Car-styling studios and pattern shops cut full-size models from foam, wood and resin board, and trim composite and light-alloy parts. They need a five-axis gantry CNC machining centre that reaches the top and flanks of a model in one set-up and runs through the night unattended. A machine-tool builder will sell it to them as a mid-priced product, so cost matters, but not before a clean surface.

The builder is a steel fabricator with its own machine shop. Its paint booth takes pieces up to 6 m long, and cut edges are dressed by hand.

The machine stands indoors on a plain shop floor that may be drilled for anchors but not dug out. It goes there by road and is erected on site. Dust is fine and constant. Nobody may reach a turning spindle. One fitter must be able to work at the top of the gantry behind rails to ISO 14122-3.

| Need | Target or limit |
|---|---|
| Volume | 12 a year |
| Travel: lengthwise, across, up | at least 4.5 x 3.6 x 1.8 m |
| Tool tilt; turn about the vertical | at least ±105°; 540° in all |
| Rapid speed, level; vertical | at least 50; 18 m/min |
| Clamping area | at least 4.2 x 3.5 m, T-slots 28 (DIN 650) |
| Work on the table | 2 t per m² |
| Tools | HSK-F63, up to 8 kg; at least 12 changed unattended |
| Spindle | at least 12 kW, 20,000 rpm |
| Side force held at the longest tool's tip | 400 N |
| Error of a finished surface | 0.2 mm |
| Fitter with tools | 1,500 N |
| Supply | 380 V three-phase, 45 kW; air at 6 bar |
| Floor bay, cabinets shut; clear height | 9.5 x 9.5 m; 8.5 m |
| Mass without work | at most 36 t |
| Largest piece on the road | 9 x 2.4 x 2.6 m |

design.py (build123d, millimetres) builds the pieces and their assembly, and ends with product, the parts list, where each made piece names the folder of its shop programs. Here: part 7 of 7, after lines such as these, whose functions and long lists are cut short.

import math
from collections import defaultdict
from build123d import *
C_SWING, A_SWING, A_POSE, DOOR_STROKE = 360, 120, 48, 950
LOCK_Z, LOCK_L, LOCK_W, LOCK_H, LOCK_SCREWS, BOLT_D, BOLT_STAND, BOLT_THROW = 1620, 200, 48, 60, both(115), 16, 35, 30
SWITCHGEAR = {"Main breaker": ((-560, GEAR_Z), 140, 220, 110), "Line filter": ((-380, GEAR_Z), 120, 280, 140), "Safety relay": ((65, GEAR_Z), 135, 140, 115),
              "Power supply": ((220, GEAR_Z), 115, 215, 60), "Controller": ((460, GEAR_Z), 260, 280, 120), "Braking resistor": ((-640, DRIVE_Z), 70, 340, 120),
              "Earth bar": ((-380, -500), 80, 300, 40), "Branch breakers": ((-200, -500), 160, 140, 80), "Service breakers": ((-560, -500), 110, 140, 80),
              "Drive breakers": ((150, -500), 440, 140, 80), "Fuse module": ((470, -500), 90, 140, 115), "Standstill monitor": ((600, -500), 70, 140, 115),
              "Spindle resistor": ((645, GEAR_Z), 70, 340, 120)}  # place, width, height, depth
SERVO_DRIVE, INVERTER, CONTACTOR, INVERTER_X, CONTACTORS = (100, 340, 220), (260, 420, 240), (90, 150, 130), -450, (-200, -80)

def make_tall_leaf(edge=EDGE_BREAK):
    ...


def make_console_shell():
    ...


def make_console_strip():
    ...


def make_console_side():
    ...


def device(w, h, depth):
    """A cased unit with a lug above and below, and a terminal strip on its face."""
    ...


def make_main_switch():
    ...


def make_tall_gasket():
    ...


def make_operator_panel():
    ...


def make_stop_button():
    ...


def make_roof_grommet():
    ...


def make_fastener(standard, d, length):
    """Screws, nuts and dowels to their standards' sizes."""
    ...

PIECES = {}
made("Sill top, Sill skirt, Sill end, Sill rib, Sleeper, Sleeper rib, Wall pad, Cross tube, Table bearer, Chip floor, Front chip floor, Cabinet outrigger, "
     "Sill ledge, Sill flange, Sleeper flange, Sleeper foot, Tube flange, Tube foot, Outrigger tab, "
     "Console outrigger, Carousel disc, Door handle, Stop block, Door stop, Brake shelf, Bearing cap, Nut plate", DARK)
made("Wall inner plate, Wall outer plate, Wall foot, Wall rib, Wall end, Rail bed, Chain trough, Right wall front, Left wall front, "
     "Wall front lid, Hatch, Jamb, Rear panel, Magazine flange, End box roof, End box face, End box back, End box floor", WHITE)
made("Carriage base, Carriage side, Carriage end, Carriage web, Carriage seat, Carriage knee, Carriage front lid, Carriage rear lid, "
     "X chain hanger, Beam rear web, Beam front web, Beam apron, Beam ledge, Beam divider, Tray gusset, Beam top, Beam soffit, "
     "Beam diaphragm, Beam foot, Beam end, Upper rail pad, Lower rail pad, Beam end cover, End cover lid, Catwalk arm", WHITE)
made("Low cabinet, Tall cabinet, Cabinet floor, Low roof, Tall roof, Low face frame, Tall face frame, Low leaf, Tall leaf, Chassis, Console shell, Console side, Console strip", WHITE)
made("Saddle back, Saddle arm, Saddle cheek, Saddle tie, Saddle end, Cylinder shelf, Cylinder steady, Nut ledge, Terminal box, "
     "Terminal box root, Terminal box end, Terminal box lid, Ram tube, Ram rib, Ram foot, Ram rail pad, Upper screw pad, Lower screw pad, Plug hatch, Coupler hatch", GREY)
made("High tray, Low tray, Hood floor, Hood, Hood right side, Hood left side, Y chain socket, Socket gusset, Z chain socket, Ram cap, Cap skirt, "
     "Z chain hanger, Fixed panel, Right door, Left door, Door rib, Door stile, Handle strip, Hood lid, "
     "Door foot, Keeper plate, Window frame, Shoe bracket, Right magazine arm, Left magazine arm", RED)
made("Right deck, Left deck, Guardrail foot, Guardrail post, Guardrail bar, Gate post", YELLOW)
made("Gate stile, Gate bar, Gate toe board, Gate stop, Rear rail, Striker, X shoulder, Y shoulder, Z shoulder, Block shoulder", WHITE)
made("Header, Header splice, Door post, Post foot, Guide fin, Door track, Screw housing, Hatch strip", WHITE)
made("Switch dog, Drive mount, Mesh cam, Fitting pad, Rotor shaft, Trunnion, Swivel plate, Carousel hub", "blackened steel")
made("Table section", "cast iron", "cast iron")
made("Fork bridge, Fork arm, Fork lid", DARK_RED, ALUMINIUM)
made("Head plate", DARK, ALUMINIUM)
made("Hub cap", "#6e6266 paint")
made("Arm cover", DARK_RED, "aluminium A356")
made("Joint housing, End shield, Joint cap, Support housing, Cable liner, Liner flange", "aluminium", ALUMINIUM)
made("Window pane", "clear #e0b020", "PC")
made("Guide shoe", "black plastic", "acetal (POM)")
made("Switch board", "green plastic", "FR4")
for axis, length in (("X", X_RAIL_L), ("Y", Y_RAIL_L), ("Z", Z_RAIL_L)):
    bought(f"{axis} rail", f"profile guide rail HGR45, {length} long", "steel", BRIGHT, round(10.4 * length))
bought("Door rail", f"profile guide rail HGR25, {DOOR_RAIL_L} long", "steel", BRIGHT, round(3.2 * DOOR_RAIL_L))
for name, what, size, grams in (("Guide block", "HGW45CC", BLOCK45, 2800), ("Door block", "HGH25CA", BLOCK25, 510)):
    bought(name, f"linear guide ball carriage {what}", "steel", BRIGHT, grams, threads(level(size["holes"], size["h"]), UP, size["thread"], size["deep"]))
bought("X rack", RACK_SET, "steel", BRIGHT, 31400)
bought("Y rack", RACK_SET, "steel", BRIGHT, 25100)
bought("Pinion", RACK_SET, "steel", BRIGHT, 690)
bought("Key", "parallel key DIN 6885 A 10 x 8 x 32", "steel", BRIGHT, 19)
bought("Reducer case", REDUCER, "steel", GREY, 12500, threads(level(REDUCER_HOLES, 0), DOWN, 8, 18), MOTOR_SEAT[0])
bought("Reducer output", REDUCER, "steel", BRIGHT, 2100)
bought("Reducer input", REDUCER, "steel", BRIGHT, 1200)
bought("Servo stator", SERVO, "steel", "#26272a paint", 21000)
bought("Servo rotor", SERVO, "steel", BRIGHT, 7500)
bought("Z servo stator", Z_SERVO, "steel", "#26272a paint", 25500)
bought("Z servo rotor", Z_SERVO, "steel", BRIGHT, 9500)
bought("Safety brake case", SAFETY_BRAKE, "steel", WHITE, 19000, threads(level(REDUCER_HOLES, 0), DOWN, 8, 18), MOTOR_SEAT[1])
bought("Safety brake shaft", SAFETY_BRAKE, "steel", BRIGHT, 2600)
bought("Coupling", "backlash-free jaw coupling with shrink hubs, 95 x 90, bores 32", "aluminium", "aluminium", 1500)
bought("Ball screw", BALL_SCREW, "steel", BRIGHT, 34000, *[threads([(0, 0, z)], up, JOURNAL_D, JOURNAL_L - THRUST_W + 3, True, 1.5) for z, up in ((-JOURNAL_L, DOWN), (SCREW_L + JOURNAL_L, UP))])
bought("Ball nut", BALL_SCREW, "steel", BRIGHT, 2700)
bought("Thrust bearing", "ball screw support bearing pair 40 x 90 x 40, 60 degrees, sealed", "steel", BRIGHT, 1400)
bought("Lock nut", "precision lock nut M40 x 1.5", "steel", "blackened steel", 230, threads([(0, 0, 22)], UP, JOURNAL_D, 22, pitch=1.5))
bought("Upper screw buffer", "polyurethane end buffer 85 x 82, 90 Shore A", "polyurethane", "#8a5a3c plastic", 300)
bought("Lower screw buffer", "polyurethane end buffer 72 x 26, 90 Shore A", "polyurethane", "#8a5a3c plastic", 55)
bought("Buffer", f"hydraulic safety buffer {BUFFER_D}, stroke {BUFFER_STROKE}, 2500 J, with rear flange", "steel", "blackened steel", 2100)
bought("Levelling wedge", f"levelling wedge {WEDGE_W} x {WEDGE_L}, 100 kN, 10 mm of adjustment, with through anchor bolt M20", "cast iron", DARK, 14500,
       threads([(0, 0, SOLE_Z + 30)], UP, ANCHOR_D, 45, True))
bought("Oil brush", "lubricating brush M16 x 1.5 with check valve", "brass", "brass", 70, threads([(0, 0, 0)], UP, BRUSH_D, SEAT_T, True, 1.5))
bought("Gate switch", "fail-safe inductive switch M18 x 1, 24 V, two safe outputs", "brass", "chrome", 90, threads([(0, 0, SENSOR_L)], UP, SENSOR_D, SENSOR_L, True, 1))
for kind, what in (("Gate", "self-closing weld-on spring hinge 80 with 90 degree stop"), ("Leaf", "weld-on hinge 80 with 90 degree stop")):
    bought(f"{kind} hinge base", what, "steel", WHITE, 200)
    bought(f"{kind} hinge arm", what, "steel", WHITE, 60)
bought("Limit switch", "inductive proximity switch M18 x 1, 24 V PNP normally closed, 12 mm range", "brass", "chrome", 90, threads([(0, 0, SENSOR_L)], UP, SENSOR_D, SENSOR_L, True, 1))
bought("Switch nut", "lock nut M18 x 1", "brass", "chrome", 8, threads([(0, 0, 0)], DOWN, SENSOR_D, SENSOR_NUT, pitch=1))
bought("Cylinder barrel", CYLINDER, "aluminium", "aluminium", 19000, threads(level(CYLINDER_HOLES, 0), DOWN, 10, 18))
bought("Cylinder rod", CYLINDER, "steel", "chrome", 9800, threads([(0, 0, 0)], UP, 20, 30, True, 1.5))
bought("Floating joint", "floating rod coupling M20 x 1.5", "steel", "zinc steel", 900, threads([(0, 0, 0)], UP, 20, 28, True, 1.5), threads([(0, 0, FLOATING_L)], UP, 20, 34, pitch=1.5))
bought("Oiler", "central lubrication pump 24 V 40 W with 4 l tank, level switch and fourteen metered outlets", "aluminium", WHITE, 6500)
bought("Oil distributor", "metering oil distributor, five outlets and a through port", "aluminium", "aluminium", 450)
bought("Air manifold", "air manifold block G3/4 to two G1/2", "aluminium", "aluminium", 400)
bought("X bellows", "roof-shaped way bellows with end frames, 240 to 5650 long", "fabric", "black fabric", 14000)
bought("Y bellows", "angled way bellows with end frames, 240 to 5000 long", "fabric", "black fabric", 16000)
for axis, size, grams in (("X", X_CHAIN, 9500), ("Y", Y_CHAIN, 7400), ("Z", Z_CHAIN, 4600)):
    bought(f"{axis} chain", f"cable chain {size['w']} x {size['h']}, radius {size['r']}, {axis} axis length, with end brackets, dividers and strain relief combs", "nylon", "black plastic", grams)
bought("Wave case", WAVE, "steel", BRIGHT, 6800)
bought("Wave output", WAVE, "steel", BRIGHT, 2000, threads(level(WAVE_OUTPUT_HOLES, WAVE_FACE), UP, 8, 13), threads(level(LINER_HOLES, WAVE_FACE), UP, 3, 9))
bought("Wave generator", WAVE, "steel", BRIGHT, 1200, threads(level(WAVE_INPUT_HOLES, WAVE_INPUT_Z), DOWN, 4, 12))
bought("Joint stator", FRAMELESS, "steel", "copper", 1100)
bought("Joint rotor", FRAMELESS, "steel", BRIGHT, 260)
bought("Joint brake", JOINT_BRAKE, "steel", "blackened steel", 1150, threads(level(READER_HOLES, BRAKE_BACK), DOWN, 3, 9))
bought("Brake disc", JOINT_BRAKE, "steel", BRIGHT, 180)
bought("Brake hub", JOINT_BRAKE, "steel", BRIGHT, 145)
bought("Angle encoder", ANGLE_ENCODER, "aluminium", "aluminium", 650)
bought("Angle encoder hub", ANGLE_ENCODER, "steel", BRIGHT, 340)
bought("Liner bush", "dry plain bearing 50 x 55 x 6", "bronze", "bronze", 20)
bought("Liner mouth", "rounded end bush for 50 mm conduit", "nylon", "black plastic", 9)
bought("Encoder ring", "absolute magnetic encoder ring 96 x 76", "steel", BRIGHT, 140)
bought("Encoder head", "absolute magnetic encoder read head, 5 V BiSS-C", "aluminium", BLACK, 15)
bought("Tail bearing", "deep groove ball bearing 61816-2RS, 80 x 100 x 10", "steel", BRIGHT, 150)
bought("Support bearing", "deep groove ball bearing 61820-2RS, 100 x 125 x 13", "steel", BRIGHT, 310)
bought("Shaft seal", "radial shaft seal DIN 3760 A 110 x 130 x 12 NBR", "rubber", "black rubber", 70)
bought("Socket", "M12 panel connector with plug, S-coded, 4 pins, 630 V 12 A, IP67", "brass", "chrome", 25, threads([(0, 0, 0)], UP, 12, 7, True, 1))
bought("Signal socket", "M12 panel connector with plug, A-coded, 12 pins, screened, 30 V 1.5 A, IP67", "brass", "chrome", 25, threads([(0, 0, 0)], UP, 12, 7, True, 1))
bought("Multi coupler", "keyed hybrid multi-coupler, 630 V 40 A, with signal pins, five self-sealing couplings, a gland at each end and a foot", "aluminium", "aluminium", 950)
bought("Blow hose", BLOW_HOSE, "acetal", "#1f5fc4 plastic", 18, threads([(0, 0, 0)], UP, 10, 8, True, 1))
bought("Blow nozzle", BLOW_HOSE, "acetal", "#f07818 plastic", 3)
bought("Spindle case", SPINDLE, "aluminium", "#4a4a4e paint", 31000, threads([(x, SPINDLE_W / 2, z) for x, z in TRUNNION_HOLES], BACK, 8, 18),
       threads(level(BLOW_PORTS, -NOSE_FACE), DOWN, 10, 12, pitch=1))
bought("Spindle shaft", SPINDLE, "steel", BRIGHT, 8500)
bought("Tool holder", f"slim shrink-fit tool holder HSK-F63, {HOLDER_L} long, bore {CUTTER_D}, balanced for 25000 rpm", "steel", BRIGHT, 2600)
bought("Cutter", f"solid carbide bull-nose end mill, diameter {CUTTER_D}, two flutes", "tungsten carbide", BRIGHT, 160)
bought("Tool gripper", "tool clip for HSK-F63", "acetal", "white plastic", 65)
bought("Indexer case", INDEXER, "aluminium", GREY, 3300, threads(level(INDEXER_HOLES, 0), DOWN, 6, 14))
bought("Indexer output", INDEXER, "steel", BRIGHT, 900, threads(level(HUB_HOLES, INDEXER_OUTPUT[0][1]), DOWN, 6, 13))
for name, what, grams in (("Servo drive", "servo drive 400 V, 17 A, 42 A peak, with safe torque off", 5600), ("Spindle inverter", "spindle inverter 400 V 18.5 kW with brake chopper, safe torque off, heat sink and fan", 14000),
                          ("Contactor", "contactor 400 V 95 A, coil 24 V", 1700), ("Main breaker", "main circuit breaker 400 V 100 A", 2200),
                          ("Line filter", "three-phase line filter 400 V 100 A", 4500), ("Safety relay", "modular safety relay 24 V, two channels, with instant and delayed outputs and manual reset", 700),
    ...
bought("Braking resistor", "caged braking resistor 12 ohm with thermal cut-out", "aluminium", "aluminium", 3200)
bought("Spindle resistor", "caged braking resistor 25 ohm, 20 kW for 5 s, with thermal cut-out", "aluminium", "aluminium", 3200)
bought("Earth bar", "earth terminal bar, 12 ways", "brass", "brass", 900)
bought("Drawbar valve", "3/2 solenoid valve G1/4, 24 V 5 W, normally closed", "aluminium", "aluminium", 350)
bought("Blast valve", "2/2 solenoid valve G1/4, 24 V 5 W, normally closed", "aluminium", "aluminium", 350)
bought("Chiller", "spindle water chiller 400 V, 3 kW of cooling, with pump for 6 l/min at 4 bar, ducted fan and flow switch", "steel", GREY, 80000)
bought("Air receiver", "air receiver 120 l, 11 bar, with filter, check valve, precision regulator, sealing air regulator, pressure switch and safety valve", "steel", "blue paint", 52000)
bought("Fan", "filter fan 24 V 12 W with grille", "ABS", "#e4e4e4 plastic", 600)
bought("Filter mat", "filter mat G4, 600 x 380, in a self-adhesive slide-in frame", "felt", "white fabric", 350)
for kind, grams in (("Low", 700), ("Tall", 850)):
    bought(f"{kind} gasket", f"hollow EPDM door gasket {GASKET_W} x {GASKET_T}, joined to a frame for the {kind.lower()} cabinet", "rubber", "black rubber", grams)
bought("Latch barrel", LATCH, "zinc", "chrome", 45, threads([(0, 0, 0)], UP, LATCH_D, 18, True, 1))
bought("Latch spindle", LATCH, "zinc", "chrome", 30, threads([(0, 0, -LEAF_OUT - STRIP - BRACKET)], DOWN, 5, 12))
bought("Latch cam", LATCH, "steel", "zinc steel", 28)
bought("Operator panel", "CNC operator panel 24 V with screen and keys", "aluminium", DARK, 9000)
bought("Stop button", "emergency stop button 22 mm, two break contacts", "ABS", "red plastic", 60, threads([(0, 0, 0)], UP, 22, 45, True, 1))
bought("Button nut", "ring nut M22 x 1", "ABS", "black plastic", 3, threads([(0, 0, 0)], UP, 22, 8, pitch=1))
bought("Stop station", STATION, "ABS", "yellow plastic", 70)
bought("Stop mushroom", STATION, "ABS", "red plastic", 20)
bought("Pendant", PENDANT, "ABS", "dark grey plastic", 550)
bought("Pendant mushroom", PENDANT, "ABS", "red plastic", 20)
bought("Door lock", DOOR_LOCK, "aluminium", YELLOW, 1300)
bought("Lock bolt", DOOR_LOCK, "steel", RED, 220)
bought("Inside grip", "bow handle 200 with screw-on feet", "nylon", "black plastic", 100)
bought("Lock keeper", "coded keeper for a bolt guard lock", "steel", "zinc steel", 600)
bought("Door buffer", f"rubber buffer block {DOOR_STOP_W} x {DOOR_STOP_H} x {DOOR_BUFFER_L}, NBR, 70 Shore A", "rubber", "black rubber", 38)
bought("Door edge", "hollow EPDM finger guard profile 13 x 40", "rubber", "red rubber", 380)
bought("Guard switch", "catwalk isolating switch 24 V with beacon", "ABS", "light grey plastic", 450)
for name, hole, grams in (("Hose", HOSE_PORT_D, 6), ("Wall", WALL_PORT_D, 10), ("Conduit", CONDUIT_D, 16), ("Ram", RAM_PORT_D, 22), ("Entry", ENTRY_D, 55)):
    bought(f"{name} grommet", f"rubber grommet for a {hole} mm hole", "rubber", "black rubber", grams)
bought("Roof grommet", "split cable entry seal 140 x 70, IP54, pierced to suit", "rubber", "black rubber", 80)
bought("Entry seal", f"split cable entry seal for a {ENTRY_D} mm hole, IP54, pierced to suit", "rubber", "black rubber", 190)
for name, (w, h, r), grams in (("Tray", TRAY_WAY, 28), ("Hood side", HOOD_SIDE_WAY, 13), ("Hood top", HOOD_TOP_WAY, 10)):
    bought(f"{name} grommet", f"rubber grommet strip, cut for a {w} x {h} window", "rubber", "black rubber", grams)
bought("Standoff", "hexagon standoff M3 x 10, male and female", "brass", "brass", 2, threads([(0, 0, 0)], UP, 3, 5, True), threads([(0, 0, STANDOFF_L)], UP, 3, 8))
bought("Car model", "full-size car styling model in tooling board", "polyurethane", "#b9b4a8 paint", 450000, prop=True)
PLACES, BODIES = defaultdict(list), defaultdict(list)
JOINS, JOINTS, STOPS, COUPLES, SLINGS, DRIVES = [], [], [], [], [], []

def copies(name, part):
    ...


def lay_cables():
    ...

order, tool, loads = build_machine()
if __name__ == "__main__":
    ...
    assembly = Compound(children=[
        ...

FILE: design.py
        *copies("Servo drive", device(*SERVO_DRIVE)),  # Servo drive
        *copies("Spindle inverter", device(*INVERTER)),  # Spindle inverter
        *copies("Contactor", device(*CONTACTOR)),  # Contactor
        *copies("Main breaker", device(*SWITCHGEAR["Main breaker"][1:])),  # Main breaker
        *copies("Line filter", device(*SWITCHGEAR["Line filter"][1:])),  # Line filter
        *copies("Safety relay", device(*SWITCHGEAR["Safety relay"][1:])),  # Safety relay
        *copies("Power supply", device(*SWITCHGEAR["Power supply"][1:])),  # Power supply
        *copies("Controller", device(*SWITCHGEAR["Controller"][1:])),  # Controller
        *copies("Braking resistor", device(*SWITCHGEAR["Braking resistor"][1:])),  # Braking resistor
        *copies("Earth bar", device(*SWITCHGEAR["Earth bar"][1:])),  # Earth bar
        *copies("Branch breakers", device(*SWITCHGEAR["Branch breakers"][1:])),  # Branch breakers
        *copies("Service breakers", device(*SWITCHGEAR["Service breakers"][1:])),  # Service breakers
        *copies("Drive breakers", device(*SWITCHGEAR["Drive breakers"][1:])),  # Drive breakers
        *copies("Fuse module", device(*SWITCHGEAR["Fuse module"][1:])),  # Fuse module
        *copies("Standstill monitor", device(*SWITCHGEAR["Standstill monitor"][1:])),  # Standstill monitor
        *copies("Spindle resistor", device(*SWITCHGEAR["Spindle resistor"][1:])),  # Spindle resistor
        *copies("Main switch", make_main_switch()),  # Main switch
        *copies("Roof grommet", make_roof_grommet()),  # Roof grommet
        *copies("Tall leaf", make_tall_leaf()),  # Tall leaf
        *copies("Tall gasket", make_tall_gasket()),  # Tall gasket
        *copies("Console shell", make_console_shell()),  # Console shell
        *copies("Console strip", make_console_strip()),  # Console strip
        *copies("Console side", make_console_side()),  # Console side
        *copies("Stop button", make_stop_button()),  # Stop button
        *copies("Operator panel", make_operator_panel()),  # Operator panel
        *copies("Dowel 8x30", make_fastener("ISO2338", 8, 30)),  # Dowel 8x30
        *copies("Dowel 10x40", make_fastener("ISO2338", 10, 40)),  # Dowel 10x40
        *copies("Dowel 16x45", make_fastener("ISO2338", 16, 45)),  # Dowel 16x45
        *copies("Bolt M20x50", make_fastener("ISO4017", 20, 50)),  # Bolt M20x50
        *copies("Bolt M20x60", make_fastener("ISO4017", 20, 60)),  # Bolt M20x60
        *copies("Bolt M24x45", make_fastener("ISO4017", 24, 45)),  # Bolt M24x45
        *copies("Nut M5", make_fastener("ISO4032", 5, 0)),  # Nut M5
        *copies("Nut M6", make_fastener("ISO4032", 6, 0)),  # Nut M6
        *copies("Nut M20", make_fastener("ISO4032", 20, 0)),  # Nut M20
        *copies("Cap screw M3x6", make_fastener("ISO4762", 3, 6)),  # Cap screw M3x6
        *copies("Cap screw M3x10", make_fastener("ISO4762", 3, 10)),  # Cap screw M3x10
        *copies("Cap screw M3x12", make_fastener("ISO4762", 3, 12)),  # Cap screw M3x12
        *copies("Cap screw M3x20", make_fastener("ISO4762", 3, 20)),  # Cap screw M3x20
        *copies("Cap screw M4x16", make_fastener("ISO4762", 4, 16)),  # Cap screw M4x16
        *copies("Cap screw M4x30", make_fastener("ISO4762", 4, 30)),  # Cap screw M4x30
        *copies("Cap screw M4x35", make_fastener("ISO4762", 4, 35)),  # Cap screw M4x35
        *copies("Cap screw M5x30", make_fastener("ISO4762", 5, 30)),  # Cap screw M5x30
        *copies("Cap screw M6x16", make_fastener("ISO4762", 6, 16)),  # Cap screw M6x16
        *copies("Cap screw M6x25", make_fastener("ISO4762", 6, 25)),  # Cap screw M6x25
        *copies("Cap screw M6x30", make_fastener("ISO4762", 6, 30)),  # Cap screw M6x30
        *copies("Cap screw M6x40", make_fastener("ISO4762", 6, 40)),  # Cap screw M6x40
        *copies("Cap screw M6x60", make_fastener("ISO4762", 6, 60)),  # Cap screw M6x60
        *copies("Cap screw M8x20", make_fastener("ISO4762", 8, 20)),  # Cap screw M8x20
        *copies("Cap screw M8x30", make_fastener("ISO4762", 8, 30)),  # Cap screw M8x30
        *copies("Cap screw M8x35", make_fastener("ISO4762", 8, 35)),  # Cap screw M8x35
        *copies("Cap screw M8x40", make_fastener("ISO4762", 8, 40)),  # Cap screw M8x40
        *copies("Cap screw M8x55", make_fastener("ISO4762", 8, 55)),  # Cap screw M8x55
        *copies("Cap screw M10x20", make_fastener("ISO4762", 10, 20)),  # Cap screw M10x20
        *copies("Cap screw M10x35", make_fastener("ISO4762", 10, 35)),  # Cap screw M10x35
        *copies("Cap screw M10x40", make_fastener("ISO4762", 10, 40)),  # Cap screw M10x40
        *copies("Cap screw M12x30", make_fastener("ISO4762", 12, 30)),  # Cap screw M12x30
        *copies("Cap screw M12x35", make_fastener("ISO4762", 12, 35)),  # Cap screw M12x35
        *copies("Cap screw M12x40", make_fastener("ISO4762", 12, 40)),  # Cap screw M12x40
        *copies("Cap screw M12x45", make_fastener("ISO4762", 12, 45)),  # Cap screw M12x45
        *copies("Cap screw M12x50", make_fastener("ISO4762", 12, 50)),  # Cap screw M12x50
        *copies("Cap screw M12x65", make_fastener("ISO4762", 12, 65)),  # Cap screw M12x65
        *copies("Cap screw M12x80", make_fastener("ISO4762", 12, 80)),  # Cap screw M12x80
        *copies("Cap screw M12x120", make_fastener("ISO4762", 12, 120)),  # Cap screw M12x120
        *copies("Cap screw M16x150", make_fastener("ISO4762", 16, 150)),  # Cap screw M16x150
        *copies("Button screw M5x8", make_fastener("ISO7380", 5, 8)),  # Button screw M5x8
        *copies("Button screw M5x10", make_fastener("ISO7380", 5, 10)),  # Button screw M5x10
        *copies("Button screw M5x12", make_fastener("ISO7380", 5, 12)),  # Button screw M5x12
        *copies("Button screw M5x16", make_fastener("ISO7380", 5, 16)),  # Button screw M5x16
        *copies("Button screw M6x8", make_fastener("ISO7380", 6, 8)),  # Button screw M6x8
        *copies("Button screw M6x10", make_fastener("ISO7380", 6, 10)),  # Button screw M6x10
        *copies("Button screw M6x12", make_fastener("ISO7380", 6, 12)),  # Button screw M6x12
        *copies("Button screw M6x16", make_fastener("ISO7380", 6, 16)),  # Button screw M6x16
        *copies("Button screw M6x20", make_fastener("ISO7380", 6, 20)),  # Button screw M6x20
        *copies("Button screw M8x12", make_fastener("ISO7380", 8, 12)),  # Button screw M8x12
        *copies("Button screw M8x16", make_fastener("ISO7380", 8, 16)),  # Button screw M8x16
        *copies("Button screw M8x20", make_fastener("ISO7380", 8, 20)),  # Button screw M8x20
        *copies("Button screw M8x25", make_fastener("ISO7380", 8, 25)),  # Button screw M8x25
    ])
    product = {
        "name": "Five-axis gantry CNC machining centre",
        "yearly": 12,

        "pieces": PIECES,
        "bodies": dict(BODIES),
        "joins": JOINS,
        "joints": JOINTS,
        "stops": STOPS,
        "couples": COUPLES,
        "slings": SLINGS,
        "drives": DRIVES,
        "tools": [tool],
        "carries": loads,
        # Before coating, both arms are screwed to the fork bridge, in line on a mandrel through their bores. Each dowel hole is then drilled and reamed
        # through arm and bridge in one pass; the three pieces are numbered and stay a set.
        # At the trial erection the walls on their pads, the beam on its carriages and the stop blocks are lined up, screwed down and dowelled in the same way.
        # So are the bought racks, which come with their dowel holes drilled undersize.
        "tolerances": {"together": [["Fork bridge", "Fork arm"], ["Wall pad", "Wall foot"], ["Carriage seat", "Beam foot"], ["Rail bed", "Stop block"], ["Upper rail pad", "Stop block"]]},
        # Supply: 380 V, 80 A, on 35 mm2 (a 36 mm cable, then 12 mm single cores), by main switch, 100 A breaker and line filter to the service breakers (6 A on 1.5 mm2:
        # chiller, power supply) and, behind two contactors, to the branch breakers (50 A on 16 mm2: inverter, drive breakers). Each drive has a breaker of its own.
        # The power supply gives 24 V, 30 A, on 6 mm2 to the fuse module: 10 A for the drives' logic and brakes, 10 A for controller, panel, switches, valves and oiler, and
        # 6 A for the safety circuit, each on 1.5 mm2; 2 A on 0.5 mm2 for the standstill monitor and each pair of fans. The controller's outputs limit themselves to 2 A.
        # Drives 1 to 4 (17 A, 42 A peak; 20 A on 4 mm2): right X, left X, Y and Z servo, each by one 16 mm hybrid cable with power, earth, holding brake and encoder.
        # Drives 5 and 6 (set to 4 A; 6 A on 1.5 mm2): C and A motor by a 9 mm cable, its encoder and brake by a 7 mm one, and by a 5 mm one the angle encoder on the
        # output, which closes the position loop. Drives 7 and 8 (set to 1 A; 6 A): the carousels, by 10 mm hybrid cables. Each drive gives its encoders 5 V, 0.3 A.
        # Inverter (38 A): spindle, its thermistor and its tool sensors, by the 18 mm cable. It brakes into the spindle resistor, the drives' DC link into the other.
        # Controller: X limit switches by 6 mm cables, Y and Z ones and the oil level by the switch board and its 8 mm cable, oiler by 6 mm, drawbar and blast valves,
        # air pressure and water flow by 5 mm, operator panel by 10 mm and the pendant from there by 8 mm. Fans: 4 mm leads.
        # Safety relay: the stops on console and pendant, three stop stations on each wall and both door locks by 6 mm cables; catwalk switch, gates and their stop stations
        # by 8 mm. On a stop it has drives and inverter brake, sets the Z safety brake after 0.5 s, and drops their torque and both contactors after 6 s; it is reset by hand
        # at the console. It powers the locks open only while the standstill monitor finds the spindle at rest; without power they stay shut, but for the knob inside.
        # Earth: green leads from the earth bar to screws of their own on both cabinets and their leaves, both walls, both carriages, the saddle and the ram.
        # Air, 6 bar: shop line to the receiver; 20 mm hose to the manifold and 16 mm on to both balance cylinders; 8 mm by a valve each to the drawbar and the blow hoses;
        # 6 mm, always on, to the spindle's nose seal. Water: 12 mm out to the ram and back, 10 mm in the head; 5 l/min lose 3 bar.
        # Oil: 4 mm to the ball nut, all Y and Z blocks and the Y rack's brush, and by two distributors to the X blocks and the X racks' brushes.
        "cables": lay_cables(),
        "order": order,
        "show": [{"move": {"X": -2100, "A": -A_POSE}, "seconds": 1},
                 {"move": {"Z": -1120, "C": 90, "spindle speed": 720}, "seconds": 0.7},
                 {"move": {"X": -800, "Z": -720, "spindle speed": 2160}, "seconds": 1},
                 {"move": {"X": 600, "Y": 1400, "C": 0, "A": 20, "spindle speed": 3600}, "seconds": 1.1},
                 {"move": {"X": -600, "Z": -1600, "spindle speed": 5040}, "seconds": 1},
                 {"move": {"Z": 0, "A": 0, "right door bolt": BOLT_THROW, "left door bolt": BOLT_THROW}, "seconds": 0.7},
                 {"move": {"X": 0, "Y": -800, "C": -180, "right carousel": 90, "left carousel": 90, "right door": DOOR_STROKE, "left door": DOOR_STROKE}, "seconds": 1.3}],
        "spec": {"grams": 30000000, "volts": 380, "watts": 45000},
    }
